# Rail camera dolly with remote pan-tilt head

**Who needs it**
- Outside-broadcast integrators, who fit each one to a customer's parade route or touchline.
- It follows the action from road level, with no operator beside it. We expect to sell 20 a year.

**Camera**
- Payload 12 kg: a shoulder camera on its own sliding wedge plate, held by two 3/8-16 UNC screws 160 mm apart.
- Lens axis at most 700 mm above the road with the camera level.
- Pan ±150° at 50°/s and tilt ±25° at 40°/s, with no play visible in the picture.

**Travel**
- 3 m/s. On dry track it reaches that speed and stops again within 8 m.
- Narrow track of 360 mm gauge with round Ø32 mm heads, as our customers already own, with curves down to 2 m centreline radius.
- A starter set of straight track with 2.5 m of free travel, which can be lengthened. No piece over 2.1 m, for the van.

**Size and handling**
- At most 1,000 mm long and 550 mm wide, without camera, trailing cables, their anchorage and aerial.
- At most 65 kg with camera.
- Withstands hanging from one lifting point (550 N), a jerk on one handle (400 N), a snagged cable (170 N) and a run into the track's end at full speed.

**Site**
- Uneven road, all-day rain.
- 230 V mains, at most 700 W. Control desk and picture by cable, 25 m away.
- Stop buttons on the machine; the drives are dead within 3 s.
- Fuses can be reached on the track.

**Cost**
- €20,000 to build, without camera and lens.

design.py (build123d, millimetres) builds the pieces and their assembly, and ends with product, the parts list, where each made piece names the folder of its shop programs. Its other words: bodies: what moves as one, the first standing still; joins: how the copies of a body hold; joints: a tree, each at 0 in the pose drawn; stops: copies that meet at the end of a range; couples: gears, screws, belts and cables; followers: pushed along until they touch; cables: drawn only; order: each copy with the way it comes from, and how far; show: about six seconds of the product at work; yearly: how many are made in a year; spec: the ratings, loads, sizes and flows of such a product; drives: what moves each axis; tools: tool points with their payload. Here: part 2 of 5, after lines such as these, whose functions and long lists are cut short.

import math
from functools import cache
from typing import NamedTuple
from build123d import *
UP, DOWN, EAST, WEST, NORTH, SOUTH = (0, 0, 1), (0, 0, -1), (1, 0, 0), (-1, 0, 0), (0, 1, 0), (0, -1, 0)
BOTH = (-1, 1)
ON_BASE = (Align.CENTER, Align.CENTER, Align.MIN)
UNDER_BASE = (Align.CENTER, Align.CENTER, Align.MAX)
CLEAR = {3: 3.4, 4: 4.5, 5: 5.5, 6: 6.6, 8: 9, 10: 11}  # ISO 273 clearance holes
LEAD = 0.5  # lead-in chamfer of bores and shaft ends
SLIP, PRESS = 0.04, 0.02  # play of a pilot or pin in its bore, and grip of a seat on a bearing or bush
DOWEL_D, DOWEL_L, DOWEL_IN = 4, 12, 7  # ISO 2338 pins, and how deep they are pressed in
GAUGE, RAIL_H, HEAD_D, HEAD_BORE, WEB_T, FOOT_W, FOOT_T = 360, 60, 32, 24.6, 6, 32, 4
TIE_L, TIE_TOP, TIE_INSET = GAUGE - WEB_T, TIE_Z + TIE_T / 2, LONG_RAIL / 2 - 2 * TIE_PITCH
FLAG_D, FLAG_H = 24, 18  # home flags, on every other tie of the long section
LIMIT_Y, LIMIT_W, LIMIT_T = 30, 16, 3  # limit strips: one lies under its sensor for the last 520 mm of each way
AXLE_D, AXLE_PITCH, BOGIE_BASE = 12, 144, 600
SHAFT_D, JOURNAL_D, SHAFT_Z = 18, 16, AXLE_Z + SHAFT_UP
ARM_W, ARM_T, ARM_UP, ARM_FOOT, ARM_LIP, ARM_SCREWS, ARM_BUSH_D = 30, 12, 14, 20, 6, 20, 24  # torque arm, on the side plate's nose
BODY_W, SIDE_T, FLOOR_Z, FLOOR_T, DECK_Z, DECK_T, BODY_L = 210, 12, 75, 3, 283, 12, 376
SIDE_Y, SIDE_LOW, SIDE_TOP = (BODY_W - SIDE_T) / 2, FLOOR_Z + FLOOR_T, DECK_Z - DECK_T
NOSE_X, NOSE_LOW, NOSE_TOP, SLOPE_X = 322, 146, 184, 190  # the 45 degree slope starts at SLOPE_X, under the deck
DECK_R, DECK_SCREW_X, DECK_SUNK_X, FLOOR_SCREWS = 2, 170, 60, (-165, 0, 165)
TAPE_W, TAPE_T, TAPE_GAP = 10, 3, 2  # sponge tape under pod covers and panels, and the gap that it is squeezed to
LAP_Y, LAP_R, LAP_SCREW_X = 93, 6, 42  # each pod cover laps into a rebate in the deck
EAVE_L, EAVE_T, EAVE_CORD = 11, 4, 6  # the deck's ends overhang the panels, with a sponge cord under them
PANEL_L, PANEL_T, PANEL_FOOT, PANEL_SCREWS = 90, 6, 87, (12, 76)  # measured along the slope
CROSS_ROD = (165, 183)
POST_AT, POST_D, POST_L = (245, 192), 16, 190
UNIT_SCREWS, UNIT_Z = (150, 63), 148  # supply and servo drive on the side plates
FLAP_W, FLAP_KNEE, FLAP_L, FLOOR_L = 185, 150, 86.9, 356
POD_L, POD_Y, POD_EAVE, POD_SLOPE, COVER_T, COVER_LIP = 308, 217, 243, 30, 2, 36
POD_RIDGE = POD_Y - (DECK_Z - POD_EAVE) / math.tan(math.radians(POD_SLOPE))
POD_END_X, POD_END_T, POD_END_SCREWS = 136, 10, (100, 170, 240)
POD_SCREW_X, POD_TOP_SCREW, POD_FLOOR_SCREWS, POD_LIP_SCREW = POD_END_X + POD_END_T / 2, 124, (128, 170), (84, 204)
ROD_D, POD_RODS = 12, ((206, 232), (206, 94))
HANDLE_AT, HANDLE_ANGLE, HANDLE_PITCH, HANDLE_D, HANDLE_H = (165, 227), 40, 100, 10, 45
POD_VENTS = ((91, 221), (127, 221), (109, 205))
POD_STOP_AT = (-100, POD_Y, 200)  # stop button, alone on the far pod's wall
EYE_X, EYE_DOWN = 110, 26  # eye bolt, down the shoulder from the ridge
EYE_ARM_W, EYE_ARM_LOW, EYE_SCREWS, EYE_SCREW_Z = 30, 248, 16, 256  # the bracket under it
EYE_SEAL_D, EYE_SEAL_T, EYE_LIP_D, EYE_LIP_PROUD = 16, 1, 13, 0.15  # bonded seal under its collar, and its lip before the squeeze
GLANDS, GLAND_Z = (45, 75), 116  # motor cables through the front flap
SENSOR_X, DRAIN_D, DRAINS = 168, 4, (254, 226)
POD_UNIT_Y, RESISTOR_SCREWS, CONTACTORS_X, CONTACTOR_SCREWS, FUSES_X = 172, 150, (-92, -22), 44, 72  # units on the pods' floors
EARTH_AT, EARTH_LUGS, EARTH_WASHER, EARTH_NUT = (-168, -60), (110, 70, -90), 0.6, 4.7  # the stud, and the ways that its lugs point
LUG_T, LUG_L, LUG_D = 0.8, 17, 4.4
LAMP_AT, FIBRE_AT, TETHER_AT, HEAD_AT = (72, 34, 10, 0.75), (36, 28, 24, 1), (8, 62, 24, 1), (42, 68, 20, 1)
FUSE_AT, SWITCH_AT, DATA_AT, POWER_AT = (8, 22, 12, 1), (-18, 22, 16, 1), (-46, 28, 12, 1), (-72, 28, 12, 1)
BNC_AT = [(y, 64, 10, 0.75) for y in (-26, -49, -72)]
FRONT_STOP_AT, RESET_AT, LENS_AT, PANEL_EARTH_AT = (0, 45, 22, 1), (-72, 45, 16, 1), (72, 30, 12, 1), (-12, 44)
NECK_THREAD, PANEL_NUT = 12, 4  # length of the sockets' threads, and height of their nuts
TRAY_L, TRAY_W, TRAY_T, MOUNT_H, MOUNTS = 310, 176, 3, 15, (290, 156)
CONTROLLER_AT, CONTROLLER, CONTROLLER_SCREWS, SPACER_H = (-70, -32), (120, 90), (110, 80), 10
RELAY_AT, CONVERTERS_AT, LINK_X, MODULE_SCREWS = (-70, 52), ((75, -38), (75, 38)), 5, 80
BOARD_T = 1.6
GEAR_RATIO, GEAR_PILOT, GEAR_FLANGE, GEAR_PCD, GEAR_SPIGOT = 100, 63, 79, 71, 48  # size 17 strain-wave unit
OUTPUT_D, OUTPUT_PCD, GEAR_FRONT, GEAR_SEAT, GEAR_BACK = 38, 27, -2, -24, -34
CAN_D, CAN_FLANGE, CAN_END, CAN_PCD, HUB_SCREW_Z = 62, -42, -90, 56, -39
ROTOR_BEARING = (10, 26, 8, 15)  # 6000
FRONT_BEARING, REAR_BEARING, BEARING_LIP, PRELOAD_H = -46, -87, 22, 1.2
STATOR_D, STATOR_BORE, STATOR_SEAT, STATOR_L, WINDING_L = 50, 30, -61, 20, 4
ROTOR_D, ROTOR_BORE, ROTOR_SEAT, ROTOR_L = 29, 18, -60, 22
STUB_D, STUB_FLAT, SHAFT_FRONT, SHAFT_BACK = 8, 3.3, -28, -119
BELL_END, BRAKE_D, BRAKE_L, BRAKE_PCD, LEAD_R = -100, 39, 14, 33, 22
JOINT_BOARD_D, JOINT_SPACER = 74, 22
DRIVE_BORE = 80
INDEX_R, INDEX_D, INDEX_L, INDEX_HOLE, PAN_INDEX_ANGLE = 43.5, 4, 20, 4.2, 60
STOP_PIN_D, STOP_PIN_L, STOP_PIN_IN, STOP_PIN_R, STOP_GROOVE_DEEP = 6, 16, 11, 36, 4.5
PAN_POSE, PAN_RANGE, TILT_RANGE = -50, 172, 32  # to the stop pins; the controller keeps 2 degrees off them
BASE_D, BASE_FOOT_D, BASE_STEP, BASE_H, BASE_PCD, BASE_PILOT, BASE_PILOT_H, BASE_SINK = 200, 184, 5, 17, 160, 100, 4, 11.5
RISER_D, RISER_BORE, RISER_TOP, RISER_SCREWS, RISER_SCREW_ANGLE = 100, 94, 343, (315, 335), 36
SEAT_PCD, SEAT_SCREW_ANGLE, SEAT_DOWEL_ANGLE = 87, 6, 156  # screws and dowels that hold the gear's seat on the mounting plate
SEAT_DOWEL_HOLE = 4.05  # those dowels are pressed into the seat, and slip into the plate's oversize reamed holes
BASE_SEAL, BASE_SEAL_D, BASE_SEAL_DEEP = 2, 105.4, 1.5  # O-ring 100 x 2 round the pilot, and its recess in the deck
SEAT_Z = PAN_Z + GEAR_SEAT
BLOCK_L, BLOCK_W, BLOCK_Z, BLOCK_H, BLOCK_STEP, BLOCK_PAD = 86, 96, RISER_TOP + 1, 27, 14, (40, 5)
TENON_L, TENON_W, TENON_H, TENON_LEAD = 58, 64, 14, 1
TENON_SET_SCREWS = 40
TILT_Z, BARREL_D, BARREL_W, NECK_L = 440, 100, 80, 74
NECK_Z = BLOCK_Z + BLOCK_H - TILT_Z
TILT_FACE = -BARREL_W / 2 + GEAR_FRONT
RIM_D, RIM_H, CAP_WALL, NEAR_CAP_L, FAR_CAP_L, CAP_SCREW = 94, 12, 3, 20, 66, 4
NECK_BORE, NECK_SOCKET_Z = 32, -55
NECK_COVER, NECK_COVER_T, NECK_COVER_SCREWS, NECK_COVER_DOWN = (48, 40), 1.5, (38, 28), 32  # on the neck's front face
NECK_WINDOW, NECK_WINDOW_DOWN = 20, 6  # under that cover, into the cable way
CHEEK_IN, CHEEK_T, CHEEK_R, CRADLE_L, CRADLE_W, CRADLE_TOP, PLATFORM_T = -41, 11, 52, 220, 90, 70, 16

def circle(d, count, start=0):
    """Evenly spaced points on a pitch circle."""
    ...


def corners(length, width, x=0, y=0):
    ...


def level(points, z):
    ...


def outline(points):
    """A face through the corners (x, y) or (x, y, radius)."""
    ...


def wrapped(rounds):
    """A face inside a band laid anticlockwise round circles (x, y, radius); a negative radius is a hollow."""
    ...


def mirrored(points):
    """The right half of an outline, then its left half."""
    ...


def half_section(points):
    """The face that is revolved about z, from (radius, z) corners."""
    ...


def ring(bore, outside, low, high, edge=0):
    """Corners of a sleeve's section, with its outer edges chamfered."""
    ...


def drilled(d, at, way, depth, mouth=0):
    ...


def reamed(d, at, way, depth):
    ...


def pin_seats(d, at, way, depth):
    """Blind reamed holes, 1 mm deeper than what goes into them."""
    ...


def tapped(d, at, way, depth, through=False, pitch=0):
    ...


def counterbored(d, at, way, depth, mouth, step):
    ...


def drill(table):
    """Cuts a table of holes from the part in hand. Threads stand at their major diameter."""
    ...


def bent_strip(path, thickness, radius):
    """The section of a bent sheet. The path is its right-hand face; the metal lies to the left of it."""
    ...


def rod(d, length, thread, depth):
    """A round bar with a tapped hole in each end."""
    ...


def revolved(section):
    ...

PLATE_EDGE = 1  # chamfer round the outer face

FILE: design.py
ARM_REACH, ARM_TOP, ARM_SLOT, ARM_BOLTS = GAUGE / 2 - SIDE_Y, ARM_UP + ARM_T, SIDE_T + 0.1, [(a * ARM_SCREWS / 2, 0) for a in BOTH]
ARM_HOLES = [drilled(CLEAR[5], level(ARM_BOLTS, 0), UP, ARM_TOP)]


def make_torque_arm():
    """Straddles the side plate, and holds the drive gimbal's long trunnion in a stiff polyurethane bush.
    The bush takes over half of the thrust's moment about the cross shaft, so both wheels stay down up to 200 N."""
    with BuildPart() as part:
        with BuildSketch(Plane.XY.offset(ARM_UP)):
            add(outline(mirrored([(ARM_W / 2, -ARM_FOOT / 2), (ARM_W / 2, ARM_REACH + ARM_W / 2, 12)])))
        extrude(amount=ARM_T)
        with BuildSketch(Plane.XY.offset(-ARM_LIP)):
            Rectangle(ARM_W, ARM_FOOT)
        extrude(amount=ARM_LIP + ARM_UP)
        Box(ARM_W, ARM_SLOT, ARM_LIP, align=UNDER_BASE, mode=Mode.SUBTRACT)
        drill([reamed(ARM_BUSH_D, [(0, ARM_REACH, ARM_TOP)], DOWN, ARM_T), *ARM_HOLES])
    return part.part


# ---------------------------------------------------------------- Chassis

DIAGONAL = math.sqrt(0.5)


def on_slope(along):
    """A point of the side plate's sloping edge, measured up from the panel's foot."""
    return SLOPE_X + (PANEL_FOOT - along) * DIAGONAL, SIDE_TOP - (PANEL_FOOT - along) * DIAGONAL


UNIT_BOLTS = corners(*UNIT_SCREWS, y=UNIT_Z)
# Middle, width and height of the cable window, and of the pockets in the inner face
SIDE_WINDOW, SIDE_POCKETS = (0, 231, 236, 34), [(0, 146, 130, 96), *[(a * x, z, w, h) for a in BOTH for x, z, w, h in ((108, 146, 46, 96), (165, 133, 28, 70), (172, 218, 42, 44))]]
SIDE_SKIN, SIDE_POCKET_R = 5, 10  # the outer face stays whole: it is the heat sink of the supply or the servo drive
EYE_BOLTS = [(a * EYE_X + b * EYE_SCREWS / 2, EYE_SCREW_Z) for a in BOTH for b in BOTH]
SIDE_FACE_HOLES = [drilled(CLEAR[6], level([(a * POD_SCREW_X, y) for a in BOTH for y in POD_END_SCREWS] + EYE_BOLTS, SIDE_T), DOWN, SIDE_T),
                   drilled(CLEAR[5], [(a * CROSS_ROD[0], CROSS_ROD[1], SIDE_T) for a in BOTH], DOWN, SIDE_T),
                   drilled(CLEAR[4], level(UNIT_BOLTS, SIDE_T), DOWN, SIDE_T), drilled(CLEAR[8], [(*POST_AT, SIDE_T)], DOWN, SIDE_T),
                   reamed(SHAFT_D, [(a * BOGIE_BASE / 2, SHAFT_Z, SIDE_T) for a in BOTH], DOWN, SIDE_T)]
SIDE_EDGE_HOLES = [*[tapped(d, [(a * x, SIDE_TOP, SIDE_T / 2) for a in BOTH], SOUTH, 14) for d, x in ((5, DECK_SCREW_X), (4, DECK_SUNK_X))],
                   tapped(5, [(x, SIDE_LOW, SIDE_T / 2) for x in FLOOR_SCREWS], NORTH, 11), tapped(5, [(x - BOGIE_BASE / 2, NOSE_TOP, SIDE_T / 2) for x, _ in ARM_BOLTS], SOUTH, 11),
                   tapped(6, [(a * BOGIE_BASE / 2, NOSE_TOP, SIDE_T / 2) for a in BOTH], SOUTH, NOSE_TOP - SHAFT_Z - 6, through=True),
                   *[tapped(4, [(a * x, y, SIDE_T / 2) for x, y in map(on_slope, PANEL_SCREWS)], (-a * DIAGONAL, -DIAGONAL, 0), 11) for a in BOTH]]


def side_plate_face():
    with BuildSketch() as face:
        add(outline(mirrored([(BODY_L / 2, SIDE_LOW, 6), (BODY_L / 2, NOSE_LOW, 12), (NOSE_X, NOSE_LOW, 6), (NOSE_X, NOSE_TOP, 6),
                              (SLOPE_X + SIDE_TOP - NOSE_TOP, NOSE_TOP, 20), (SLOPE_X, SIDE_TOP)])))
        with Locations(SIDE_WINDOW[:2]):
            RectangleRounded(*SIDE_WINDOW[2:], SIDE_POCKET_R, mode=Mode.SUBTRACT)
    return face.sketch


def make_side_plate():
    with BuildPart() as part:
        extrude(side_plate_face(), SIDE_T)
        with BuildSketch():
            for x, y, width, height in SIDE_POCKETS:
                with Locations((x, y)):
                    RectangleRounded(width, height, SIDE_POCKET_R)
        extrude(amount=SIDE_T - SIDE_SKIN, mode=Mode.SUBTRACT)
        drill(SIDE_FACE_HOLES + SIDE_EDGE_HOLES)
    return part.part


BASE_BOLTS = circle(BASE_PCD, 4, 45)
DECK_BOLTS, DECK_SUNK_BOLTS = corners(2 * DECK_SCREW_X, 2 * SIDE_Y), corners(2 * DECK_SUNK_X, 2 * SIDE_Y)
DECK_POCKET = (66, 160, 7, 135)  # length, width, depth and place of the two pockets underneath
LAP_FLOOR = DECK_T - COVER_T - TAPE_GAP
DECK_HOLES = [drilled(CLEAR[5], level(DECK_BOLTS, 0), UP, DECK_T), tapped(10, level(BASE_BOLTS, 0), UP, DECK_T, through=True),
              drilled(CLEAR[4], level(DECK_SUNK_BOLTS, LAP_FLOOR), DOWN, LAP_FLOOR, mouth=9.2), tapped(4, level(corners(2 * LAP_SCREW_X, 2 * SIDE_Y), 0), UP, LAP_FLOOR, through=True)]


def lap_rebates():
    with BuildSketch() as rebates:
        with Locations([(0, b * BODY_W / 2) for b in BOTH]):
            RectangleRounded(POD_L + 1, BODY_W - 2 * LAP_Y + 1, LAP_R + 0.5)
    return rebates.sketch


def make_deck():
    with BuildPart() as part:
        with BuildSketch():
            RectangleRounded(BODY_L + 2 * EAVE_L, BODY_W, DECK_R)
        extrude(amount=DECK_T)
        with Locations([(a * (BODY_L + EAVE_L) / 2, 0) for a in BOTH]):
            Box(EAVE_L, BODY_W, DECK_T - EAVE_T, align=ON_BASE, mode=Mode.SUBTRACT)
        extrude(Pos(0, 0, LAP_FLOOR) * lap_rebates(), DECK_T, mode=Mode.SUBTRACT)
        with BuildSketch():
            with Locations([(a * DECK_POCKET[3], 0) for a in BOTH]):
                RectangleRounded(*DECK_POCKET[:2], 10)
        extrude(amount=DECK_POCKET[2], mode=Mode.SUBTRACT)
        with Locations((0, 0, DECK_T)):
            Cylinder(BASE_SEAL_D / 2, BASE_SEAL_DEEP, align=UNDER_BASE, mode=Mode.SUBTRACT)
        drill([reamed(BASE_PILOT, [(0, 0, DECK_T - BASE_SEAL_DEEP)], DOWN, DECK_T), *DECK_HOLES])
    return part.part


def cover_line(inset):
    """Foot, eave, ridge and inner edge (y, z) of a line that lies so far inside a pod cover's outer face."""
    slope = math.radians(POD_SLOPE)
    y, z = POD_Y - inset, DECK_Z - inset
    return [(y, SIDE_LOW), (y, POD_EAVE - inset * math.tan(math.pi / 4 - slope / 2)), (POD_RIDGE - inset * math.tan(slope / 2), z), (BODY_W / 2, z)]


POD_TOP, POD_END_R = DECK_Z - COVER_T - TAPE_GAP, 1
HANDLE_FEET = [(HANDLE_AT[0] + a * HANDLE_PITCH / 2 * math.cos(math.radians(HANDLE_ANGLE)), HANDLE_AT[1] - a * HANDLE_PITCH / 2 * math.sin(math.radians(HANDLE_ANGLE))) for a in BOTH]
POD_END_HOLES = [drilled(CLEAR[5], level([*HANDLE_FEET, *POD_RODS], POD_END_T / 2), DOWN, POD_END_T),
                 tapped(6, [(BODY_W / 2, y, 0) for y in POD_END_SCREWS], EAST, 15), tapped(4, [(POD_TOP_SCREW, POD_TOP, 0)], SOUTH, 10),
                 tapped(4, [(x, SIDE_LOW, 0) for x in POD_FLOOR_SCREWS], NORTH, 10)]


def make_pod_end():
    with BuildPart() as part:
        foot, eave, ridge, top = cover_line(COVER_T + TAPE_GAP)
        extrude(outline([(BODY_W / 2, SIDE_LOW), foot, (*eave, POD_END_R), (*ridge, POD_END_R), top]), POD_END_T / 2, both=True)
        drill(POD_END_HOLES)
    return part.part


POD_ROD, CROSS_ROD_SIZE, POST = (ROD_D, 2 * POD_END_X, 5, 13), (ROD_D, BODY_W - 2 * SIDE_T, 5, 13), (POST_D, POST_L, 8, 16)


def make_pod_rod():
    return rod(*POD_ROD)


def make_cross_rod():
    return rod(*CROSS_ROD_SIZE)


def make_cable_post():
    return rod(*POST)


COVER_LOW = FLOOR_Z - COVER_T
COVER_PATH = [(POD_Y - COVER_LIP, COVER_LOW), (POD_Y, COVER_LOW), (POD_Y, POD_EAVE), (POD_RIDGE, DECK_Z), (LAP_Y, DECK_Z)]
SHOULDER_UP = (0, math.sin(math.radians(POD_SLOPE)), math.cos(math.radians(POD_SLOPE)))
EYE_AT = (-EYE_X, POD_RIDGE + EYE_DOWN * SHOULDER_UP[2], DECK_Z - EYE_DOWN * SHOULDER_UP[1])
EYE_PLACES = [(a * EYE_X, *EYE_AT[1:]) for a in BOTH]  # two on each pod, for a four-leg sling
COVER_TOP_BOLTS = [(a * x, y) for a in BOTH for x, y in ((POD_SCREW_X, POD_TOP_SCREW), (LAP_SCREW_X, SIDE_Y))]
COVER_LIP_BOLTS = [(a * POD_LIP_SCREW[0], POD_LIP_SCREW[1]) for a in BOTH]
COVER_FIXINGS = [drilled(CLEAR[4] + 0.5, level(COVER_TOP_BOLTS, DECK_Z), DOWN, COVER_T), drilled(CLEAR[4] + 0.5, level(COVER_LIP_BOLTS, COVER_LOW), UP, COVER_T),
                 drilled(CLEAR[8], EYE_PLACES, tuple(-v for v in SHOULDER_UP), COVER_T)]
POD_COVER_HOLES = [*COVER_FIXINGS, drilled(5, [(-x, POD_Y, z) for x, z in POD_VENTS], SOUTH, COVER_T)]
FAR_POD_COVER_HOLES = [*COVER_FIXINGS, drilled(FRONT_STOP_AT[2] + 0.3, [POD_STOP_AT], SOUTH, COVER_T)]


def pod_cover(holes):
    """Drawn on the far side; the near one is turned round."""
    with BuildPart() as part:
        extrude(Plane.YZ * bent_strip(COVER_PATH, COVER_T, COVER_T), POD_L / 2, both=True)
        fillet(part.edges().filter_by(Axis.Z).group_by(Axis.Y)[0], LAP_R)
        drill(holes)
    return part.part


def make_pod_cover():
    return pod_cover(POD_COVER_HOLES)


def make_far_pod_cover():
    return pod_cover(FAR_POD_COVER_HOLES)


def make_pod_tape():
    """Runs up one pod end, along the deck's rebate and down the other end."""
    with BuildPart() as part:
        path = [*cover_line(COVER_T + TAPE_GAP - TAPE_T)[:3], (SIDE_Y, POD_TOP + TAPE_T)]
        for a in BOTH:
            extrude(Plane.YZ.offset(a * POD_SCREW_X) * bent_strip(path, TAPE_T, POD_END_R), TAPE_W / 2, both=True)
        with Locations((0, SIDE_Y, POD_TOP)):
            Box(2 * POD_SCREW_X + TAPE_W, TAPE_W, TAPE_T, align=ON_BASE)
        drill([drilled(4, level(COVER_TOP_BOLTS, POD_TOP), UP, TAPE_T)])
    return part.part


def make_vent_membrane():
    with BuildPart() as part:
        with BuildSketch():
            RectangleRounded(50, 32, 4)
        extrude(amount=0.4)
    return part.part


def under_eye(along, deep=0):
    """A point (y, z) below the pod cover's shoulder, measured down the slope from the eye bolt."""
    _, out, up = SHOULDER_UP
    return EYE_AT[1] + along * up - (COVER_T + deep) * out, EYE_AT[2] - along * out - (COVER_T + deep) * up


EYE_BRACKET_HOLES = [tapped(6, [(BODY_W / 2, EYE_SCREW_Z, a * EYE_SCREWS / 2) for a in BOTH], EAST, 15), tapped(8, [(*under_eye(0), 0)], (-SHOULDER_UP[1], -SHOULDER_UP[2], 0), 13)]


def make_eye_bracket():
    """Takes the eye bolt's pull past the cover, into the side plate."""
    with BuildPart() as part:
        arm = [(BODY_W / 2, EYE_ARM_LOW), (under_eye(12, 16)[0], EYE_ARM_LOW, 3), (*under_eye(12), 2), (*under_eye(-14), 3), (BODY_W / 2, SIDE_TOP - 1)]
        extrude(outline(arm), EYE_ARM_W / 2, both=True)
        drill(EYE_BRACKET_HOLES)
    return part.part


FLAP_TIP = (BODY_L / 2 + FLAP_L * DIAGONAL, FLAP_KNEE + FLAP_L * DIAGONAL)
FLOOR_PATH = mirrored([FLAP_TIP, (BODY_L / 2, FLAP_KNEE), (BODY_L / 2, FLOOR_Z)])[::-1]
FLOOR_WING = (POD_END_X + POD_END_T, POD_Y - 5)
FLOOR_OUTLINE = mirrored([(FLOOR_WING[0], -FLOOR_WING[1], 3), (FLOOR_WING[0], -BODY_W / 2, 3), (FLOOR_L / 2, -BODY_W / 2, 3),
                          (FLOOR_L / 2, BODY_W / 2, 3), (FLOOR_WING[0], BODY_W / 2, 3), (FLOOR_WING[0], FLOOR_WING[1], 3)])
FLOOR_BOLTS = [(x, b * SIDE_Y) for x in FLOOR_SCREWS for b in BOTH]
POD_UNITS = [("Brake resistor", (0, POD_UNIT_Y), RESISTOR_SCREWS), ("Fuse block", (FUSES_X, -POD_UNIT_Y), MODULE_SCREWS), *[("Contactor", (x, -POD_UNIT_Y), CONTACTOR_SCREWS) for x in CONTACTORS_X]]
POD_UNIT_BOLTS = [(x + a * screws / 2, y) for _, (x, y), screws in POD_UNITS for a in BOTH]
POD_FLOOR_BOLTS, CLINCH_NUTS = [at for y in POD_FLOOR_SCREWS for at in corners(2 * POD_SCREW_X, 2 * y)], corners(2 * POD_LIP_SCREW[0], 2 * POD_LIP_SCREW[1])
SENSORS = [("Home sensor", (SENSOR_X, 0)), *[("Limit sensor", (a * SENSOR_X, -a * LIMIT_Y)) for a in BOTH]]
CLINCH_HOLE = 5.4
FLOOR_HOLES = [drilled(CLEAR[5], level([*FLOOR_BOLTS, EARTH_AT], SIDE_LOW), DOWN, FLOOR_T), drilled(12.5, [(*at, SIDE_LOW) for _, at in SENSORS], DOWN, FLOOR_T),
               drilled(CLEAR[4], level([*POD_FLOOR_BOLTS, *corners(*MOUNTS), *POD_UNIT_BOLTS], SIDE_LOW), DOWN, FLOOR_T),
               drilled(CLINCH_HOLE, level(CLINCH_NUTS, SIDE_LOW), DOWN, FLOOR_T), drilled(DRAIN_D, level(corners(*DRAINS), SIDE_LOW), DOWN, FLOOR_T),
               drilled(16.5, [(BODY_L / 2, y, GLAND_Z) for y in GLANDS], WEST, FLOOR_T)]


def make_floor():
    """The floor of the centre bay and of both pods, with a flap folded up at each end."""
    with BuildPart() as part:
        extrude(Plane.XZ * bent_strip(FLOOR_PATH, FLOOR_T, FLOOR_T), FLAP_W / 2, both=True)
        with BuildSketch(Plane.XY.offset(FLOOR_Z)):
            add(outline(FLOOR_OUTLINE))
        extrude(amount=FLOOR_T)
        drill(FLOOR_HOLES)
    return part.part


PANEL_BOLTS = [(b * SIDE_Y, along) for b in BOTH for along in PANEL_SCREWS]
PANEL_SOCKETS = [LAMP_AT, FIBRE_AT, TETHER_AT, HEAD_AT, FUSE_AT, SWITCH_AT, DATA_AT, POWER_AT, *BNC_AT]


def panel_holes(sockets):
    return [drilled(CLEAR[4], level(PANEL_BOLTS, PANEL_T), DOWN, PANEL_T),
            *[drilled(d + 0.3, [(-y, along, PANEL_T) for y, along, thread, _ in sockets if thread == d], DOWN, PANEL_T) for d in sorted({socket[2] for socket in sockets})]]


CONNECTOR_PANEL_HOLES = [*panel_holes(PANEL_SOCKETS), tapped(5, [(-PANEL_EARTH_AT[0], PANEL_EARTH_AT[1], PANEL_T)], DOWN, PANEL_T, through=True)]  # the earth stud's thread stays bare
FRONT_PANEL_HOLES = panel_holes([FRONT_STOP_AT, RESET_AT, LENS_AT])


def panel(holes):
    with BuildPart() as part:
        extrude(outline(mirrored([(BODY_W / 2, 0, 4), (BODY_W / 2, PANEL_L - 1, 2)])), PANEL_T)
        chamfer(part.faces().sort_by(Axis.Z)[-1].edges(), PLATE_EDGE)
        drill(holes)
    return part.part


def make_connector_panel():
    return panel(CONNECTOR_PANEL_HOLES)


def make_front_panel():
    return panel(FRONT_PANEL_HOLES)


def make_panel_tape():
    """On the panel's back, where it lies on the side plates and on the edge of the floor's flap."""
    with BuildPart() as part:
        with BuildSketch():
            Rectangle(2 * SIDE_Y + TAPE_W, PANEL_L - 1.5, align=(Align.CENTER, Align.MIN))
            with Locations((0, TAPE_W)):
                Rectangle(2 * SIDE_Y - TAPE_W, PANEL_L, align=(Align.CENTER, Align.MIN), mode=Mode.SUBTRACT)
        extrude(amount=-TAPE_T)
        drill([drilled(4, level(PANEL_BOLTS, 0), DOWN, TAPE_T)])
    return part.part


CONTROLLER_BOLTS = corners(*CONTROLLER_SCREWS, *CONTROLLER_AT)
MODULE_BOLTS = [(x + a * MODULE_SCREWS / 2, y) for x, y in (RELAY_AT, *CONVERTERS_AT) for a in BOTH] + [(LINK_X, b * MODULE_SCREWS / 2) for b in BOTH]


def tray_face():
    with BuildSketch() as face:
        RectangleRounded(TRAY_L, TRAY_W, 6)
        for points, d in ((corners(*MOUNTS) + MODULE_BOLTS, CLEAR[4]), (CONTROLLER_BOLTS, CLEAR[3])):
            with Locations(points):
                Circle(d / 2, mode=Mode.SUBTRACT)
        with Locations(CONTROLLER_AT):
            RectangleRounded(80, 56, 8, mode=Mode.SUBTRACT)
    return face.sketch


def make_tray():
    with BuildPart() as part:
        extrude(tray_face(), TRAY_T)
    return part.part


def make_controller_board():
    with BuildPart() as part:
        with BuildSketch():
            RectangleRounded(*CONTROLLER, 3)
            with GridLocations(*CONTROLLER_SCREWS, 2, 2):
                Circle(1.6, mode=Mode.SUBTRACT)
        extrude(amount=BOARD_T)
    return part.part


def make_handle():
    with BuildPart() as part:
        reach = HANDLE_H - HANDLE_D / 2
        with BuildLine(Plane.XZ) as path:
            FilletPolyline((-HANDLE_PITCH / 2, 0), (-HANDLE_PITCH / 2, reach), (HANDLE_PITCH / 2, reach), (HANDLE_PITCH / 2, 0), radius=14)
        with BuildSketch():
            with Locations((-HANDLE_PITCH / 2, 0)):
                Circle(HANDLE_D / 2)
        sweep(path=path.line)
        drill(HANDLE_HOLES)
    return part.part


HANDLE_HOLES = [tapped(5, [(a * HANDLE_PITCH / 2, 0, 0) for a in BOTH], UP, 12)]


def make_eye_bolt():
    with BuildPart() as part:
        revolve(half_section([(0, -13), (4, -13), (4, 0), (10, 0), (10, 2), (6, 6), (0, 6)]), Axis.Z)
        with Locations((0, 0, 18.5)):
            Torus(14, 3.6, rotation=(90, 0, 0))
    return part.part


def make_eye_seal():
    under = [(4, -EYE_LIP_PROUD), (EYE_LIP_D / 2, -EYE_LIP_PROUD), (EYE_LIP_D / 2, 0), (EYE_SEAL_D / 2, 0)]
    return revolved([*under, *[(r, EYE_SEAL_T - z) for r, z in reversed(under)]])


def make_whip():
    with BuildPart() as part:
        revolve(half_section([(0, -12), (4, -12), (4, 0), (7, 0), (7, 10), (3, 18), (0, 18)]), Axis.Z)
        with BuildLine(Plane.XZ) as path:
            ThreePointArc((0, 17), (25, 130), (76, 236))
        with BuildSketch(Plane(path.line @ 0, z_dir=path.line % 0)):
            Circle(1)
        sweep(path=path.line)
    return part.part


# ---------------------------------------------------------------- Electrical units and connectors


def unit_holes(points):
    return [tapped(4, level(points, 0), UP, 6)]


def cased_unit(length, width, height, bolts, terminals):
    """A unit in a ribbed case, screwed on from below, with a terminal strip (x, y, z, length, width, height)."""
    with BuildPart() as part:
        Box(length, width, height, align=ON_BASE)
        with Locations((0, 0, height)):
            with GridLocations(0, width / 8, 1, 6):
                Box(length * 0.7, width / 20, 3, mode=Mode.SUBTRACT)
        with Locations(terminals[:3]):
            Box(*terminals[3:])
        drill(unit_holes(bolts))
    return part.part


SUPPLY, SERVO_DRIVE, CONVERTER, RELAY, RESISTOR, FUSES = (237, 100, 41), (170, 110, 36), (110, 60, 26), (100, 45, 62), (165, 30, 20), (120, 24, 26)
LINK, CONTACTOR = (110, 24, 60), (60, 36, 44)
MODULE_FEET, RESISTOR_FEET, CONTACTOR_FEET = ([(a * screws / 2, 0) for a in BOTH] for screws in (MODULE_SCREWS, RESISTOR_SCREWS, CONTACTOR_SCREWS))


def make_supply():
    return cased_unit(*SUPPLY, corners(*UNIT_SCREWS), (0, SUPPLY[1] / 2 + 13, 30, 180, 26, 16))


def make_servo_drive():
    return cased_unit(*SERVO_DRIVE, corners(*UNIT_SCREWS), (0, SERVO_DRIVE[1] / 2 + 12, 26, 160, 24, 16))


def make_converter():
    return cased_unit(*CONVERTER, MODULE_FEET, (6 - CONVERTER[0] / 2, 0, CONVERTER[2] + 4, 12, 44, 8))


def make_safety_relay():
    return cased_unit(*RELAY, MODULE_FEET, (0, 0, RELAY[2] + 3, 90, 12, 10))


def make_contactor():
    return cased_unit(*CONTACTOR, CONTACTOR_FEET, (0, 0, CONTACTOR[2] + 3, 54, 20, 10))


def make_fibre_converter():
    return cased_unit(*LINK, MODULE_FEET, (0, 0, LINK[2] + 4, 100, 14, 8))


def make_fuse_block():
    return cased_unit(*FUSES, MODULE_FEET, (0, 0, FUSES[2] + 4, 110, 14, 8))


def make_brake_resistor():
    return cased_unit(*RESISTOR, RESISTOR_FEET, (0, 0, RESISTOR[2] + 2, 16, 12, 8))


MOUNT_HOLES = [tapped(4, [(0, 0, 0)], UP, 6, through=True), tapped(4, [(0, 0, MOUNT_H)], DOWN, 6, through=True)]


def make_rubber_mount():
    with BuildPart() as part:
        revolve(half_section([(0, 0), (7.5, 0), (7.5, 2), (6.5, MOUNT_H / 2), (7.5, MOUNT_H - 2), (7.5, MOUNT_H), (0, MOUNT_H)]), Axis.Z)
        drill(MOUNT_HOLES)
    return part.part


def hex_spacer(height, stud):
    with BuildPart() as part:
        with BuildSketch():
            RegularPolygon(2.75, 6, major_radius=False)
        extrude(amount=height)
        if stud:
            Cylinder(1.5, stud, align=UNDER_BASE)
        drill([tapped(3, [(0, 0, height)], DOWN, 8 if stud else height, through=True)])
    return part.part


class Socket(NamedTuple):
    """A round panel socket that is put in from the front and held by a nut, and the plug that goes with it."""

    thread: float
    flange: float
    height: float
    depth: float
    bore: float
    plug_d: float = 0
    plug_l: float = 0
    boot_l: float = 0
    cable_d: float = 0
    lock_ring: float = 0

    @property
    def reach(self):
        return self.height + self.plug_l + self.boot_l


FIBRE, TETHER, HEAD = Socket(24, 30, 16, 24, 18, 21, 84, 60, 8), Socket(24, 30, 8, 22, 19, 25, 28, 14, 12), Socket(20, 25, 16, 14, 15, 22, 28, 16, 12, 26)
M12, BNC = Socket(12, 17, 12, 16, 9, 15, 20, 12, 4), Socket(10, 15, 12, 16, 7, 14, 16, 16, 7)


def socket(size):
    r, neck = size.thread / 2, size.bore / 2 + 2
    return revolved([(0, -size.depth), (r - 1.5, -size.depth), (r - 1.5, -NECK_THREAD), (r, -NECK_THREAD), (r, 0), (size.flange / 2, 0), (size.flange / 2, 3), (neck, 4), (neck, size.height),
                     (size.bore / 2, size.height), (size.bore / 2, 2), (0, 2)])


def plug(size):
    r, top, end = size.plug_d / 2, size.height + size.plug_l, size.reach
    neck, rim = size.bore / 2 + 2.2, size.lock_ring / 2
    collar = [(neck, size.height), (neck, 4.5), (rim, 4.5), (rim, size.height + 4), (r, size.height + 4)] if rim else [(r, size.height)]
    return revolved([(0, 3), (size.bore / 2, 3), (size.bore / 2, size.height), *collar, (r, size.height + 0.6 * size.plug_l), (r - 1, size.height + 0.62 * size.plug_l),
                     (r - 1, top), (r - 2, top), (size.cable_d / 2 + 1, end), (0, end)])


ELBOW_Z, ELBOW_L = 32, 44

def make_angled_plug():
    with BuildPart() as part:
        r, top = HEAD.plug_d / 2, ELBOW_Z + HEAD.plug_d / 2
        revolve(half_section([(0, 3), (HEAD.bore / 2, 3), (HEAD.bore / 2, HEAD.height), (r, HEAD.height), (r, top, 4), (0, top)]), Axis.Z)
        with Locations(Plane((0, 0, ELBOW_Z), z_dir=WEST).location):
            Cone(r - 2, HEAD.cable_d / 2 + 1, ELBOW_L, align=ON_BASE)
    return part.part


def make_dust_cap():
    return revolved([(0, 0), (3, 0), (3, -3), (10, -5, 2), (10, -24), (FIBRE.bore / 2, -24), (FIBRE.bore / 2, -8), (0, -8)])


def make_stop_button():
    return revolved([(0, -28), (10, -28), (10, -NECK_THREAD), (11, -NECK_THREAD), (11, 0), (14, 0), (14, 3), (8, 4), (8, 14), (20, 16), (20, 24, 4), (0, 26)])


def make_panel_lamp():
    return revolved([(0, -18), (4, -18), (4, -NECK_THREAD), (5, -NECK_THREAD), (5, 0), (6.5, 0), (6.5, 2), (4, 2), (4, 8, 3), (0, 8)])


def make_fuse_holder():
    return revolved([(0, -34), (5, -34), (5, -NECK_THREAD), (6, -NECK_THREAD), (6, 0), (8, 0), (8, 3), (6, 3), (6, 12, 1), (0, 12)])


def make_push_button():
    return revolved([(0, -30), (7, -30), (7, -NECK_THREAD), (8, -NECK_THREAD), (8, 0), (10, 0), (9, 2.5), (6, 2.5), (6, 5, 1), (0, 5)])


def panel_nut(d):
    return nut(d, d + 3, PANEL_NUT)


def make_ring_terminal():
    with BuildPart() as part:
        with BuildSketch():
            Circle(5)
            Rectangle(LUG_L - 6, LUG_D - 1, align=(Align.MIN, Align.CENTER))
            Circle(2.65, mode=Mode.SUBTRACT)
        extrude(amount=LUG_T)
        with BuildSketch(Plane.YZ.offset(LUG_L)):
            with Locations((0, LUG_T)):
                Circle(LUG_D / 2)
        extrude(amount=-8)
    return part.part


POST_BUNDLE = {"fibre": (7, 10, 4), "tether": (-9, 11, 6), "aerial": (-9.7, 0, 1.5)}  # the cables on the post: x, z and radius
SHAFT_BUNDLE = {"tether": (11, 10.5, 6)}
POST_STRAP_Y, SHAFT_STRAP_Y, CABLE_STRAP_W = 172, 20, 16


def cable_strap(d, bundle):
    with BuildPart() as part:
        for more, mode in ((1.5, Mode.ADD), (0, Mode.SUBTRACT)):
            extrude(wrapped([(0, 0, d / 2 + more), *[(x, z, r + 0.2 + more) for x, z, r in bundle.values()]]), CABLE_STRAP_W / 2, both=True, mode=mode)
    return part.part


# Cord anchorage on the post. The grooves (place, diameter) are smaller than the cables of 12, 8 and 3, and the jaws never meet
JAW_GROOVES, JAW_ENDS, JAW_H, JAW_W, JAW_GAP, JAW_SCREWS, JAW_Y = {"tether": (-24, 11), "fibre": (22, 7.5), "aerial": (-33, 2.8)}, (-37, 29), 15, 20, 1, 26, 280
JAW_BOLTS = [(a * JAW_SCREWS / 2, JAW_H, 0) for a in BOTH]
JAW_HOLES = [*[drilled(d, [(x, 0, JAW_W / 2)], DOWN, JAW_W) for x, d in ((0, POST_D), *JAW_GROOVES.values())], drilled(CLEAR[5], JAW_BOLTS, SOUTH, JAW_H)]
JAW_OUTLINE = [(JAW_ENDS[0], JAW_GAP / 2), (JAW_ENDS[1], JAW_GAP / 2), (JAW_ENDS[1], JAW_H, 10), (JAW_ENDS[0], JAW_H, 10)]


def make_cable_jaw():
    with BuildPart() as part:
        extrude(outline(JAW_OUTLINE), JAW_W / 2, both=True)
        drill(JAW_HOLES)
    return part.part


SENSOR_L, SENSOR_FACE = 50, TIE_TOP + FLAG_H + 4


def make_track_sensor():
    return revolved(ring(0, 12, 0, SENSOR_L, LEAD))


def make_gland():
    with BuildPart() as part:
        revolve(half_section([(4, -8), (8, -8), (8, 0), (7.6, 0), (7.6, 5.5), (10.6, 5.5), (10.6, 19), (7.6, 25), (4, 25)]), Axis.Z)
        with BuildSketch():
            RegularPolygon(9.5, 6, major_radius=False)
            Circle(4, mode=Mode.SUBTRACT)
        extrude(amount=3.5)
    return part.part


# ---------------------------------------------------------------- Joint module of pan and tilt

GEAR_BOLTS, OUTPUT_BOLTS = circle(GEAR_PCD, 6, 30), circle(OUTPUT_PCD, 6)
BELL_BOLTS, BOARD_BOLTS, BRAKE_BOLTS = circle(CAN_PCD, 3), circle(CAN_PCD, 3, 60), circle(BRAKE_PCD, 3, 30)
OUTPUT_HOLES = [tapped(5, level(OUTPUT_BOLTS, 0), DOWN, 12)]
HUB_R = 9
GENERATOR_HOLES = [tapped(4, [(HUB_R, 0, HUB_SCREW_Z)], WEST, HUB_R - STUB_FLAT, through=True)]


def make_gear_case():
    """Circular spline and outer ring of the crossed-roller bearing."""
    with BuildPart() as part:
        pilot, spigot, bore = (GEAR_PILOT - SLIP) / 2, (GEAR_SPIGOT - SLIP) / 2, OUTPUT_D / 2 + 0.03
        revolve(half_section([(bore, GEAR_FRONT), (pilot - LEAD, GEAR_FRONT), (pilot, GEAR_FRONT - LEAD), (pilot, GEAR_SEAT), (GEAR_FLANGE / 2, GEAR_SEAT), (GEAR_FLANGE / 2, GEAR_BACK),
                              (spigot, GEAR_BACK), (spigot, GEAR_BACK - 2), (21.6, GEAR_BACK - 2), (21.6, -18), (25, -18), (25, -9), (bore, -9)]), Axis.Z)
        drill([drilled(CLEAR[4], level(GEAR_BOLTS, GEAR_SEAT), DOWN, GEAR_SEAT - GEAR_BACK)])
    return part.part


def make_gear_output():
    """Flexspline and inner ring of the crossed-roller bearing."""
    with BuildPart() as part:
        r = (OUTPUT_D - SLIP) / 2
        revolve(half_section([(0, 0), (r - 0.3, 0), (r, -0.3), (r, -9.03), (24.97, -9.03), (24.97, -17.97), (21.5, -17.97), (21.5, GEAR_BACK), (20.7, GEAR_BACK), (20.7, -19), (0, -19)]), Axis.Z)
        drill(OUTPUT_HOLES)
    return part.part


def make_wave_generator():
    with BuildPart() as part:
        revolve(half_section([(STUB_D / 2, -26), (20.65, -26), (20.65, GEAR_BACK), (HUB_R, GEAR_BACK), (HUB_R, -44), (STUB_D / 2, -44)]), Axis.Z)
        drill(GENERATOR_HOLES)
    return part.part


ROTOR_SEAT_R, ROTOR_BEARING_W = (ROTOR_BEARING[1] - PRESS / 2) / 2, ROTOR_BEARING[2]
CAN_SECTION = [(GEAR_SPIGOT / 2 + LEAD, GEAR_BACK), (GEAR_FLANGE / 2, GEAR_BACK), (GEAR_FLANGE / 2, CAN_FLANGE), (CAN_D / 2, CAN_FLANGE), (CAN_D / 2, CAN_END),
               (STATOR_D / 2 + LEAD, CAN_END), (STATOR_D / 2, CAN_END + LEAD), (STATOR_D / 2, STATOR_SEAT), (STATOR_D / 2 - 1, STATOR_SEAT), (STATOR_D / 2 - 1, FRONT_BEARING - ROTOR_BEARING_W - 1),
               (ROTOR_SEAT_R + LEAD, FRONT_BEARING - ROTOR_BEARING_W - 1), (ROTOR_SEAT_R, FRONT_BEARING - ROTOR_BEARING_W - LEAD), (ROTOR_SEAT_R, FRONT_BEARING), (BEARING_LIP / 2, FRONT_BEARING),
               (BEARING_LIP / 2, GEAR_BACK - 2.3), (GEAR_SPIGOT / 2, GEAR_BACK - 2.3), (GEAR_SPIGOT / 2, GEAR_BACK - LEAD)]
CAN_HOLES = [drilled(CLEAR[4], level(GEAR_BOLTS, CAN_FLANGE), UP, GEAR_BACK - CAN_FLANGE), tapped(3, level(BELL_BOLTS, CAN_END), UP, 8),
             drilled(4.2, [(GEAR_FLANGE / 2, 0, HUB_SCREW_Z)], WEST, (GEAR_FLANGE - BEARING_LIP) / 2 + 1)]


def make_motor_can():
    with BuildPart() as part:
        revolve(half_section(CAN_SECTION), Axis.Z)
        drill(CAN_HOLES)
    return part.part


BELL_R, BELL_SEAT_R = (STATOR_D - SLIP) / 2, ROTOR_BEARING[1] / 2 + 0.015  # the rear bearing is bonded where its wave spring has set it
BELL_FLOOR = REAR_BEARING - ROTOR_BEARING_W - PRELOAD_H
BELL_SECTION = [(BELL_SEAT_R + LEAD, REAR_BEARING), (BELL_R - LEAD, REAR_BEARING), (BELL_R, REAR_BEARING - LEAD), (BELL_R, CAN_END), (CAN_D / 2, CAN_END), (CAN_D / 2, BELL_END),
                (BEARING_LIP / 2, BELL_END), (BEARING_LIP / 2, BELL_FLOOR), (BELL_SEAT_R, BELL_FLOOR), (BELL_SEAT_R, REAR_BEARING - LEAD)]
LEAD_AT = (0, LEAD_R)
BELL_HOLES = [drilled(CLEAR[3], level(BELL_BOLTS, BELL_END), UP, CAN_END - BELL_END), drilled(4, [(*LEAD_AT, BELL_END)], UP, REAR_BEARING - BELL_END),
              tapped(3, level(BOARD_BOLTS, BELL_END), UP, CAN_END - BELL_END, through=True), tapped(3, level(BRAKE_BOLTS, BELL_END), UP, 7.5)]


def make_end_bell():
    with BuildPart() as part:
        revolve(half_section(BELL_SECTION), Axis.Z)
        drill(BELL_HOLES)
    return part.part


def make_wave_spring():
    """Drawn as the ring that it fills when it is squeezed."""
    return revolved(ring(BEARING_LIP, ROTOR_BEARING[1] - 0.3, BELL_FLOOR, BELL_FLOOR + PRELOAD_H))


STUB_R, BEARING_R, ROTOR_R = (STUB_D - 0.02) / 2, ROTOR_BEARING[0] / 2 + 0.003, (ROTOR_BORE - SLIP) / 2
FRONT_SHOULDER, MAGNET_D, MAGNET_T = FRONT_BEARING - ROTOR_BEARING_W, 6, 3
ROTOR_SHAFT_SECTION = [(0, SHAFT_FRONT), (STUB_R - LEAD, SHAFT_FRONT), (STUB_R, SHAFT_FRONT - LEAD), (STUB_R, -44), (BEARING_R - LEAD, -44), (BEARING_R, -44 - LEAD), (BEARING_R, FRONT_SHOULDER),
                       (7, FRONT_SHOULDER), (7, ROTOR_SEAT + 2), (11, ROTOR_SEAT + 2), (11, ROTOR_SEAT), (ROTOR_R, ROTOR_SEAT), (ROTOR_R, ROTOR_SEAT - ROTOR_L), (7, ROTOR_SEAT - ROTOR_L - 2),
                       (7, REAR_BEARING), (BEARING_R, REAR_BEARING), (BEARING_R, REAR_BEARING - 9), (STUB_R, REAR_BEARING - 10), (STUB_R, SHAFT_BACK + 0.3), (STUB_R - 0.3, SHAFT_BACK),
                       (MAGNET_D / 2 + 0.025, SHAFT_BACK), (MAGNET_D / 2 + 0.025, SHAFT_BACK + 2.5), (0, SHAFT_BACK + 2.5)]
SHAFT_FLATS = ((-43, -35), (BELL_END - BRAKE_L, BELL_END - 2))  # under the wave generator's and the brake hub's set screws


def make_rotor_shaft():
    with BuildPart() as part:
        revolve(half_section(ROTOR_SHAFT_SECTION), Axis.Z)
        for low, high in SHAFT_FLATS:
            with Locations((STUB_FLAT, 0, low)):
                Box(STUB_D, STUB_D, high - low, align=(Align.MIN, Align.CENTER, Align.MIN), mode=Mode.SUBTRACT)
    return part.part


def make_stator():
    r, low, bore = (STATOR_D - SLIP) / 2, STATOR_SEAT - STATOR_L, STATOR_BORE / 2
    return revolved([(bore, STATOR_SEAT), (bore + 1, STATOR_SEAT), (bore + 1, STATOR_SEAT + WINDING_L, 1.5), (r - 1.5, STATOR_SEAT + WINDING_L, 1.5), (r - 1.5, STATOR_SEAT), (r, STATOR_SEAT),
                     (r, low), (r - 1.5, low), (r - 1.5, low - WINDING_L, 1.5), (bore + 1, low - WINDING_L, 1.5), (bore + 1, low), (bore, low)])


def make_rotor():
    return revolved(ring(ROTOR_BORE, ROTOR_D, ROTOR_SEAT - ROTOR_L, ROTOR_SEAT))


BRAKE_SCREW_Z = BELL_END - 11
BRAKE_HUB_HOLES = [tapped(3, [(7.5, 0, BRAKE_SCREW_Z)], WEST, 7.5 - STUB_FLAT, through=True)]


def make_brake():
    with BuildPart() as part:
        revolve(half_section([(7.6, BELL_END), (BRAKE_D / 2, BELL_END), (BRAKE_D / 2, BELL_END - BRAKE_L), (7.6, BELL_END - BRAKE_L), (7.6, BELL_END - 4.1),
                              (13.5, BELL_END - 4.1), (13.5, BELL_END - 1.9), (7.6, BELL_END - 1.9)]), Axis.Z)
        drill([drilled(CLEAR[3], level(BRAKE_BOLTS, BELL_END), DOWN, BRAKE_L), drilled(3.5, [(BRAKE_D / 2, 0, BRAKE_SCREW_Z)], WEST, BRAKE_D / 2 - 7)])
    return part.part


def make_brake_disc():
    with BuildPart() as part:
        revolve(half_section([(STUB_D / 2, BELL_END - 1), (7.5, BELL_END - 1), (7.5, BELL_END - 2), (13, BELL_END - 2), (13, BELL_END - 4), (7.5, BELL_END - 4),
                              (7.5, BELL_END - BRAKE_L), (STUB_D / 2, BELL_END - BRAKE_L)]), Axis.Z)
        drill(BRAKE_HUB_HOLES)
    return part.part


def make_joint_board():
    """Motor driver; its parts face the motor, with the angle sensor in the middle, under the shaft's magnet."""
    with BuildPart() as part:
        with BuildSketch():
            Circle(JOINT_BOARD_D / 2)
            with Locations(BOARD_BOLTS):
                Circle(1.6, mode=Mode.SUBTRACT)
        extrude(amount=BOARD_T)
    return part.part


# ---------------------------------------------------------------- Riser and head


def radial(d, count, start, z):
    """Points round a tube, each with the way toward its axis."""
    return [((x, y, z), (-2 * x / d, -2 * y / d, 0)) for x, y in circle(d, count, start)]


STOP_PIN_AT, PAN_INDEX_AT, TILT_INDEX_AT = (-STOP_PIN_R, 0), circle(2 * INDEX_R, 1, PAN_INDEX_ANGLE)[0], (0, -INDEX_R)
MAGNET_SEAT = MAGNET_D + 0.1


def stop_groove(swing):
    """Its ends meet the stop pin after that swing either way."""
    width = CLEAR[STOP_PIN_D]
    half = swing - math.degrees((width - STOP_PIN_D) / 2 / STOP_PIN_R)
    with BuildSketch() as groove:
        with BuildLine(mode=Mode.PRIVATE):
            arc = CenterArc((0, 0), STOP_PIN_R, 180 - half, 2 * half)
        SlotArc(arc, width)
    return groove.sketch


SPIGOT_R, SPIGOT_TOP = (RISER_BORE - 0.06) / 2, SEAT_Z - DECK_Z
SEAT_BOLTS, SEAT_DOWELS = circle(SEAT_PCD, 4, SEAT_SCREW_ANGLE), circle(SEAT_PCD, 2, SEAT_DOWEL_ANGLE)
BASE_SECTION = [(DRIVE_BORE / 2, -BASE_PILOT_H), ((BASE_PILOT - 0.1) / 2 - LEAD, -BASE_PILOT_H), ((BASE_PILOT - 0.1) / 2, LEAD - BASE_PILOT_H), ((BASE_PILOT - 0.1) / 2, 0),
                (BASE_FOOT_D / 2, 0), (BASE_FOOT_D / 2, BASE_STEP),
                (BASE_D / 2, BASE_STEP), (BASE_D / 2, BASE_H - 1), (BASE_D / 2 - 1, BASE_H), (SPIGOT_R, BASE_H), (SPIGOT_R, SPIGOT_TOP - LEAD), (SPIGOT_R - LEAD, SPIGOT_TOP), (DRIVE_BORE / 2, SPIGOT_TOP)]
BASE_HOLES = [counterbored(CLEAR[10], level(BASE_BOLTS, BASE_H), DOWN, BASE_H, 18, BASE_SINK), pin_seats(SEAT_DOWEL_HOLE, level(SEAT_DOWELS, SPIGOT_TOP), DOWN, DOWEL_L - DOWEL_IN),
              drilled(CLEAR[4], level([*SEAT_BOLTS, PAN_INDEX_AT], SPIGOT_TOP), DOWN, SPIGOT_TOP + BASE_PILOT_H),
              *[tapped(5, [at], way, 7.5, through=True) for at, way in radial(RISER_BORE, 4, RISER_SCREW_ANGLE, RISER_SCREWS[0] - DECK_Z)]]


def make_mounting_plate():
    with BuildPart() as part:
        revolve(half_section(BASE_SECTION), Axis.Z)
        drill(BASE_HOLES)
    return part.part


RISER_Z = DECK_Z + BASE_H
RISER_H = RISER_TOP - RISER_Z
RISER_SECTION = [(RISER_BORE / 2 + LEAD, 0), (RISER_D / 2, 0), (RISER_D / 2, RISER_H - LEAD), (RISER_D / 2 - LEAD, RISER_H), (RISER_BORE / 2 + LEAD, RISER_H), (RISER_BORE / 2, RISER_H - LEAD), (RISER_BORE / 2, LEAD)]
RISER_BOLTS = [bolt for z in RISER_SCREWS for bolt in radial(RISER_D, 4, RISER_SCREW_ANGLE, z - RISER_Z)]
RISER_HOLES = [drilled(5.2, [at], way, (RISER_D - RISER_BORE) / 2 + 0.5) for at, way in RISER_BOLTS]


def make_riser():
    with BuildPart() as part:
        revolve(half_section(RISER_SECTION), Axis.Z)
        drill(RISER_HOLES)
    return part.part


SEAT_H, SEAT_TURN = RISER_TOP - SEAT_Z, RISER_SCREW_ANGLE + 15  # the gear's screws pass between the riser's
SEAT_SECTION = [(GEAR_PILOT / 2 + LEAD, 0), (SPIGOT_R - LEAD, 0), (SPIGOT_R, LEAD), (SPIGOT_R, SEAT_H), (GEAR_PILOT / 2, SEAT_H), (GEAR_PILOT / 2, LEAD)]
SEAT_HOLES = [tapped(4, level(circle(GEAR_PCD, 6, 30 + SEAT_TURN), 0), UP, 9), tapped(4, level(SEAT_BOLTS, 0), UP, 10), pin_seats(DOWEL_D, level(SEAT_DOWELS, 0), UP, DOWEL_IN),
              drilled(INDEX_HOLE, [(*PAN_INDEX_AT, SEAT_H)], DOWN, SEAT_H), pin_seats(STOP_PIN_D, [(*STOP_PIN_AT, SEAT_H)], DOWN, STOP_PIN_IN),
              *[tapped(5, [at], way, 8.5) for at, way in radial(RISER_BORE, 4, RISER_SCREW_ANGLE, RISER_SCREWS[1] - SEAT_Z)]]


def make_gear_seat():
    with BuildPart() as part:
        revolve(half_section(SEAT_SECTION), Axis.Z)
        drill(SEAT_HOLES)
    return part.part


OUTPUT_RECESS, POCKET_Z = 1, BLOCK_H - TENON_H - 0.5
CLAMP_Z, CLAMP_X = BLOCK_H - TENON_H / 2, BLOCK_L / 2 + BLOCK_PAD[1]
BLOCK_HOLES = [counterbored(CLEAR[5], level(OUTPUT_BOLTS, POCKET_Z), DOWN, POCKET_Z, 9.5, 5.5),
               drilled(CLEAR[6], [(CLAMP_X, 0, CLAMP_Z)], WEST, CLAMP_X - TENON_L / 2), drilled(CLEAR[6], [(-BLOCK_L / 2, 0, CLAMP_Z)], EAST, (BLOCK_L - TENON_L) / 2),
               tapped(4, [(a * TENON_SET_SCREWS / 2, 4 - BLOCK_W / 2, CLAMP_Z) for a in BOTH], NORTH, (BLOCK_W - TENON_W) / 2 - 4, through=True)]


def make_clamp_block():
    """Sits on the pan output and takes the tilt housing's tenon."""
    with BuildPart() as part:
        with BuildSketch():
            RectangleRounded(BLOCK_L, BLOCK_W, 5)
        extrude(amount=BLOCK_STEP)
        with BuildSketch():
            RectangleRounded(BLOCK_L, BLOCK_W - 8, 5)
        extrude(amount=BLOCK_H)
        pad = [(BLOCK_L / 2 - 1, -BLOCK_PAD[0] / 2 - 14), (BLOCK_L / 2, -BLOCK_PAD[0] / 2 - 14), (BLOCK_L / 2, -BLOCK_PAD[0] / 2 - 5, 9), (CLAMP_X, -BLOCK_PAD[0] / 2, 3)]
        extrude(outline([*pad, *[(p[0], -p[1], *p[2:]) for p in reversed(pad)]]), BLOCK_H)
        with BuildSketch(Plane.XY.offset(POCKET_Z)):
            RectangleRounded(TENON_L, TENON_W, 7)
        extrude(amount=BLOCK_H, mode=Mode.SUBTRACT)
        chamfer(part.faces().sort_by(Axis.Z)[-1].inner_wires()[0].edges(), LEAD)
        Cylinder(OUTPUT_D / 2, OUTPUT_RECESS, align=ON_BASE, mode=Mode.SUBTRACT)
        extrude(stop_groove(PAN_RANGE), STOP_GROOVE_DEEP, dir=UP, mode=Mode.SUBTRACT)
        drill([drilled(MAGNET_SEAT, [(*PAN_INDEX_AT, 0)], UP, MAGNET_T), *BLOCK_HOLES])
    return part.part


# The tilt housing and the cheek are drawn with z along the tilt axis, toward the near side, and y up.
BARREL_R, HALF_BARREL, RIM_R = BARREL_D / 2, BARREL_W / 2, (RIM_D - 0.06) / 2
NECK_ANGLE = math.atan2(NECK_Z, NECK_L / 2) + math.acos(BARREL_R / math.hypot(NECK_Z, NECK_L / 2))  # the way that the neck's front face looks
NECK_SOCKET = (-(BARREL_R - NECK_SOCKET_Z * math.sin(NECK_ANGLE)) / math.cos(NECK_ANGLE), NECK_SOCKET_Z, 0)
NECK_BACK = (-math.cos(NECK_ANGLE), math.sin(NECK_ANGLE), 0)
GEAR_SEAT_Z, TENON_END = -TILT_FACE + GEAR_SEAT, NECK_Z - TENON_H
SEAL_AT, SEAL_W, SEAL_ROOT = 8.5, 2.6, 90.8  # groove of the O-ring 90 x 2, from the barrel's face
CAP_SCREW_ANGLE = 50
NECK_FRONT = Plane(Rot(0, 0, math.degrees(NECK_ANGLE)) * Plane.YZ.offset(BARREL_R).location * Pos(-NECK_COVER_DOWN, 0))
NECK_COVER_BOLTS = corners(*NECK_COVER_SCREWS)
HOUSING_HOLES = [tapped(4, level(GEAR_BOLTS, GEAR_SEAT_Z), UP, 9), pin_seats(STOP_PIN_D, [(*STOP_PIN_AT, HALF_BARREL)], DOWN, STOP_PIN_IN),
                 drilled(INDEX_HOLE, [(*TILT_INDEX_AT, HALF_BARREL)], DOWN, HALF_BARREL - NECK_BORE / 2 + 1),
                 drilled(NECK_WINDOW, [tuple(NECK_FRONT.from_local_coords((-NECK_WINDOW_DOWN, 0)))], tuple(-NECK_FRONT.z_dir), 36),
                 tapped(3, [tuple(NECK_FRONT.from_local_coords(at)) for at in NECK_COVER_BOLTS], tuple(-NECK_FRONT.z_dir), 5.5),
                 *[tapped(6, [(a * TENON_L / 2, NECK_Z - TENON_H / 2, 0)], (-a, 0, 0), (TENON_L - NECK_BORE) / 2 + 1, through=True) for a in BOTH],
                 tapped(HEAD.thread, [NECK_SOCKET], tuple(-v for v in NECK_BACK), 30, through=True, pitch=HEAD_AT[3]),
                 *[tapped(3, [at], way, 3.8) for at, way in radial(RIM_D, 3, CAP_SCREW_ANGLE, -HALF_BARREL - CAP_SCREW)]]  # blind, since they lie outside the seal


def make_tilt_housing():
    with BuildPart() as part:
        tangent = (BARREL_R * math.cos(NECK_ANGLE), BARREL_R * math.sin(NECK_ANGLE))
        with BuildSketch():
            Circle(BARREL_R)
            add(outline(mirrored([(NECK_L / 2, NECK_Z), tangent])))
        extrude(amount=HALF_BARREL, both=True)
        with BuildSketch(Plane.XZ.offset(-NECK_Z)):
            RectangleRounded(TENON_L - 0.1, TENON_W - 0.1, 8)
        extrude(amount=TENON_H)
        chamfer(part.faces().sort_by(Axis.Y)[0].edges(), TENON_LEAD)
        rim = [(0, 0), (RIM_R, 0), (RIM_R, SEAL_AT - SEAL_W / 2), (SEAL_ROOT / 2, SEAL_AT - SEAL_W / 2), (SEAL_ROOT / 2, SEAL_AT + SEAL_W / 2), (RIM_R, SEAL_AT + SEAL_W / 2),
               (RIM_R, RIM_H - LEAD), (RIM_R - LEAD, RIM_H), (0, RIM_H)]
        revolve(half_section([(r, -HALF_BARREL - z) for r, z in rim]), Axis.Z)
        revolve(half_section([(0, HALF_BARREL), (GEAR_PILOT / 2, HALF_BARREL), (GEAR_PILOT / 2, GEAR_SEAT_Z), (DRIVE_BORE / 2, GEAR_SEAT_Z),
                              (DRIVE_BORE / 2, -HALF_BARREL - RIM_H), (0, -HALF_BARREL - RIM_H)]), Axis.Z, mode=Mode.SUBTRACT)
        with BuildSketch(Plane.XZ.offset(-TENON_END)):
            Circle(NECK_BORE / 2)
        extrude(amount=TENON_END + 32, mode=Mode.SUBTRACT)
        drill(HOUSING_HOLES)
    return part.part


def neck_cover_face():
    with BuildSketch() as face:
        RectangleRounded(*NECK_COVER, 4)
        with Locations(NECK_COVER_BOLTS):
            Circle(CLEAR[3] / 2, mode=Mode.SUBTRACT)
    return face.sketch


def make_neck_cover():
    with BuildPart() as part:
        extrude(neck_cover_face(), NECK_COVER_T)
    return part.part


def make_neck_plug():
    """Shuts the cable way in the tenon, and its two screw holes. Its ribs are drawn as they lie when squeezed."""
    r = NECK_BORE / 2 + PRESS
    return revolved([(0, 0), (r, 0), (r, TENON_H - 1), (r - 1, TENON_H), (r - 3, TENON_H), (r - 3, 3), (0, 3)])


def cap_section(length):
    return [(RIM_D / 2 + LEAD, 0), (BARREL_R, 0), (BARREL_R, length, 4), (0, length), (0, length - 4), (RIM_D / 2, length - 4), (RIM_D / 2, LEAD)]


def cap_holes(start):
    return [drilled(CLEAR[3], [at], way, CAP_WALL + 0.5) for at, way in radial(BARREL_D, 3, start, CAP_SCREW)]


def cap(length, start):
    with BuildPart() as part:
        revolve(half_section(cap_section(length)), Axis.Z)
        drill(cap_holes(start))
    return part.part


def make_output_cap():
    return cap(NEAR_CAP_L, CAP_SCREW_ANGLE)


def make_motor_cap():
    return cap(FAR_CAP_L, -CAP_SCREW_ANGLE)


CHEEK_WELL = 76
CHEEK_HOLES = [drilled(CLEAR[5], level(OUTPUT_BOLTS, CHEEK_T), DOWN, CHEEK_T),
               *[tapped(3, [at], way, (RIM_D - CHEEK_WELL) / 2 + 0.5, through=True) for at, way in radial(RIM_D, 3, CAP_SCREW_ANGLE, CHEEK_T + CAP_SCREW)]]
CHEEK_RIM = 9
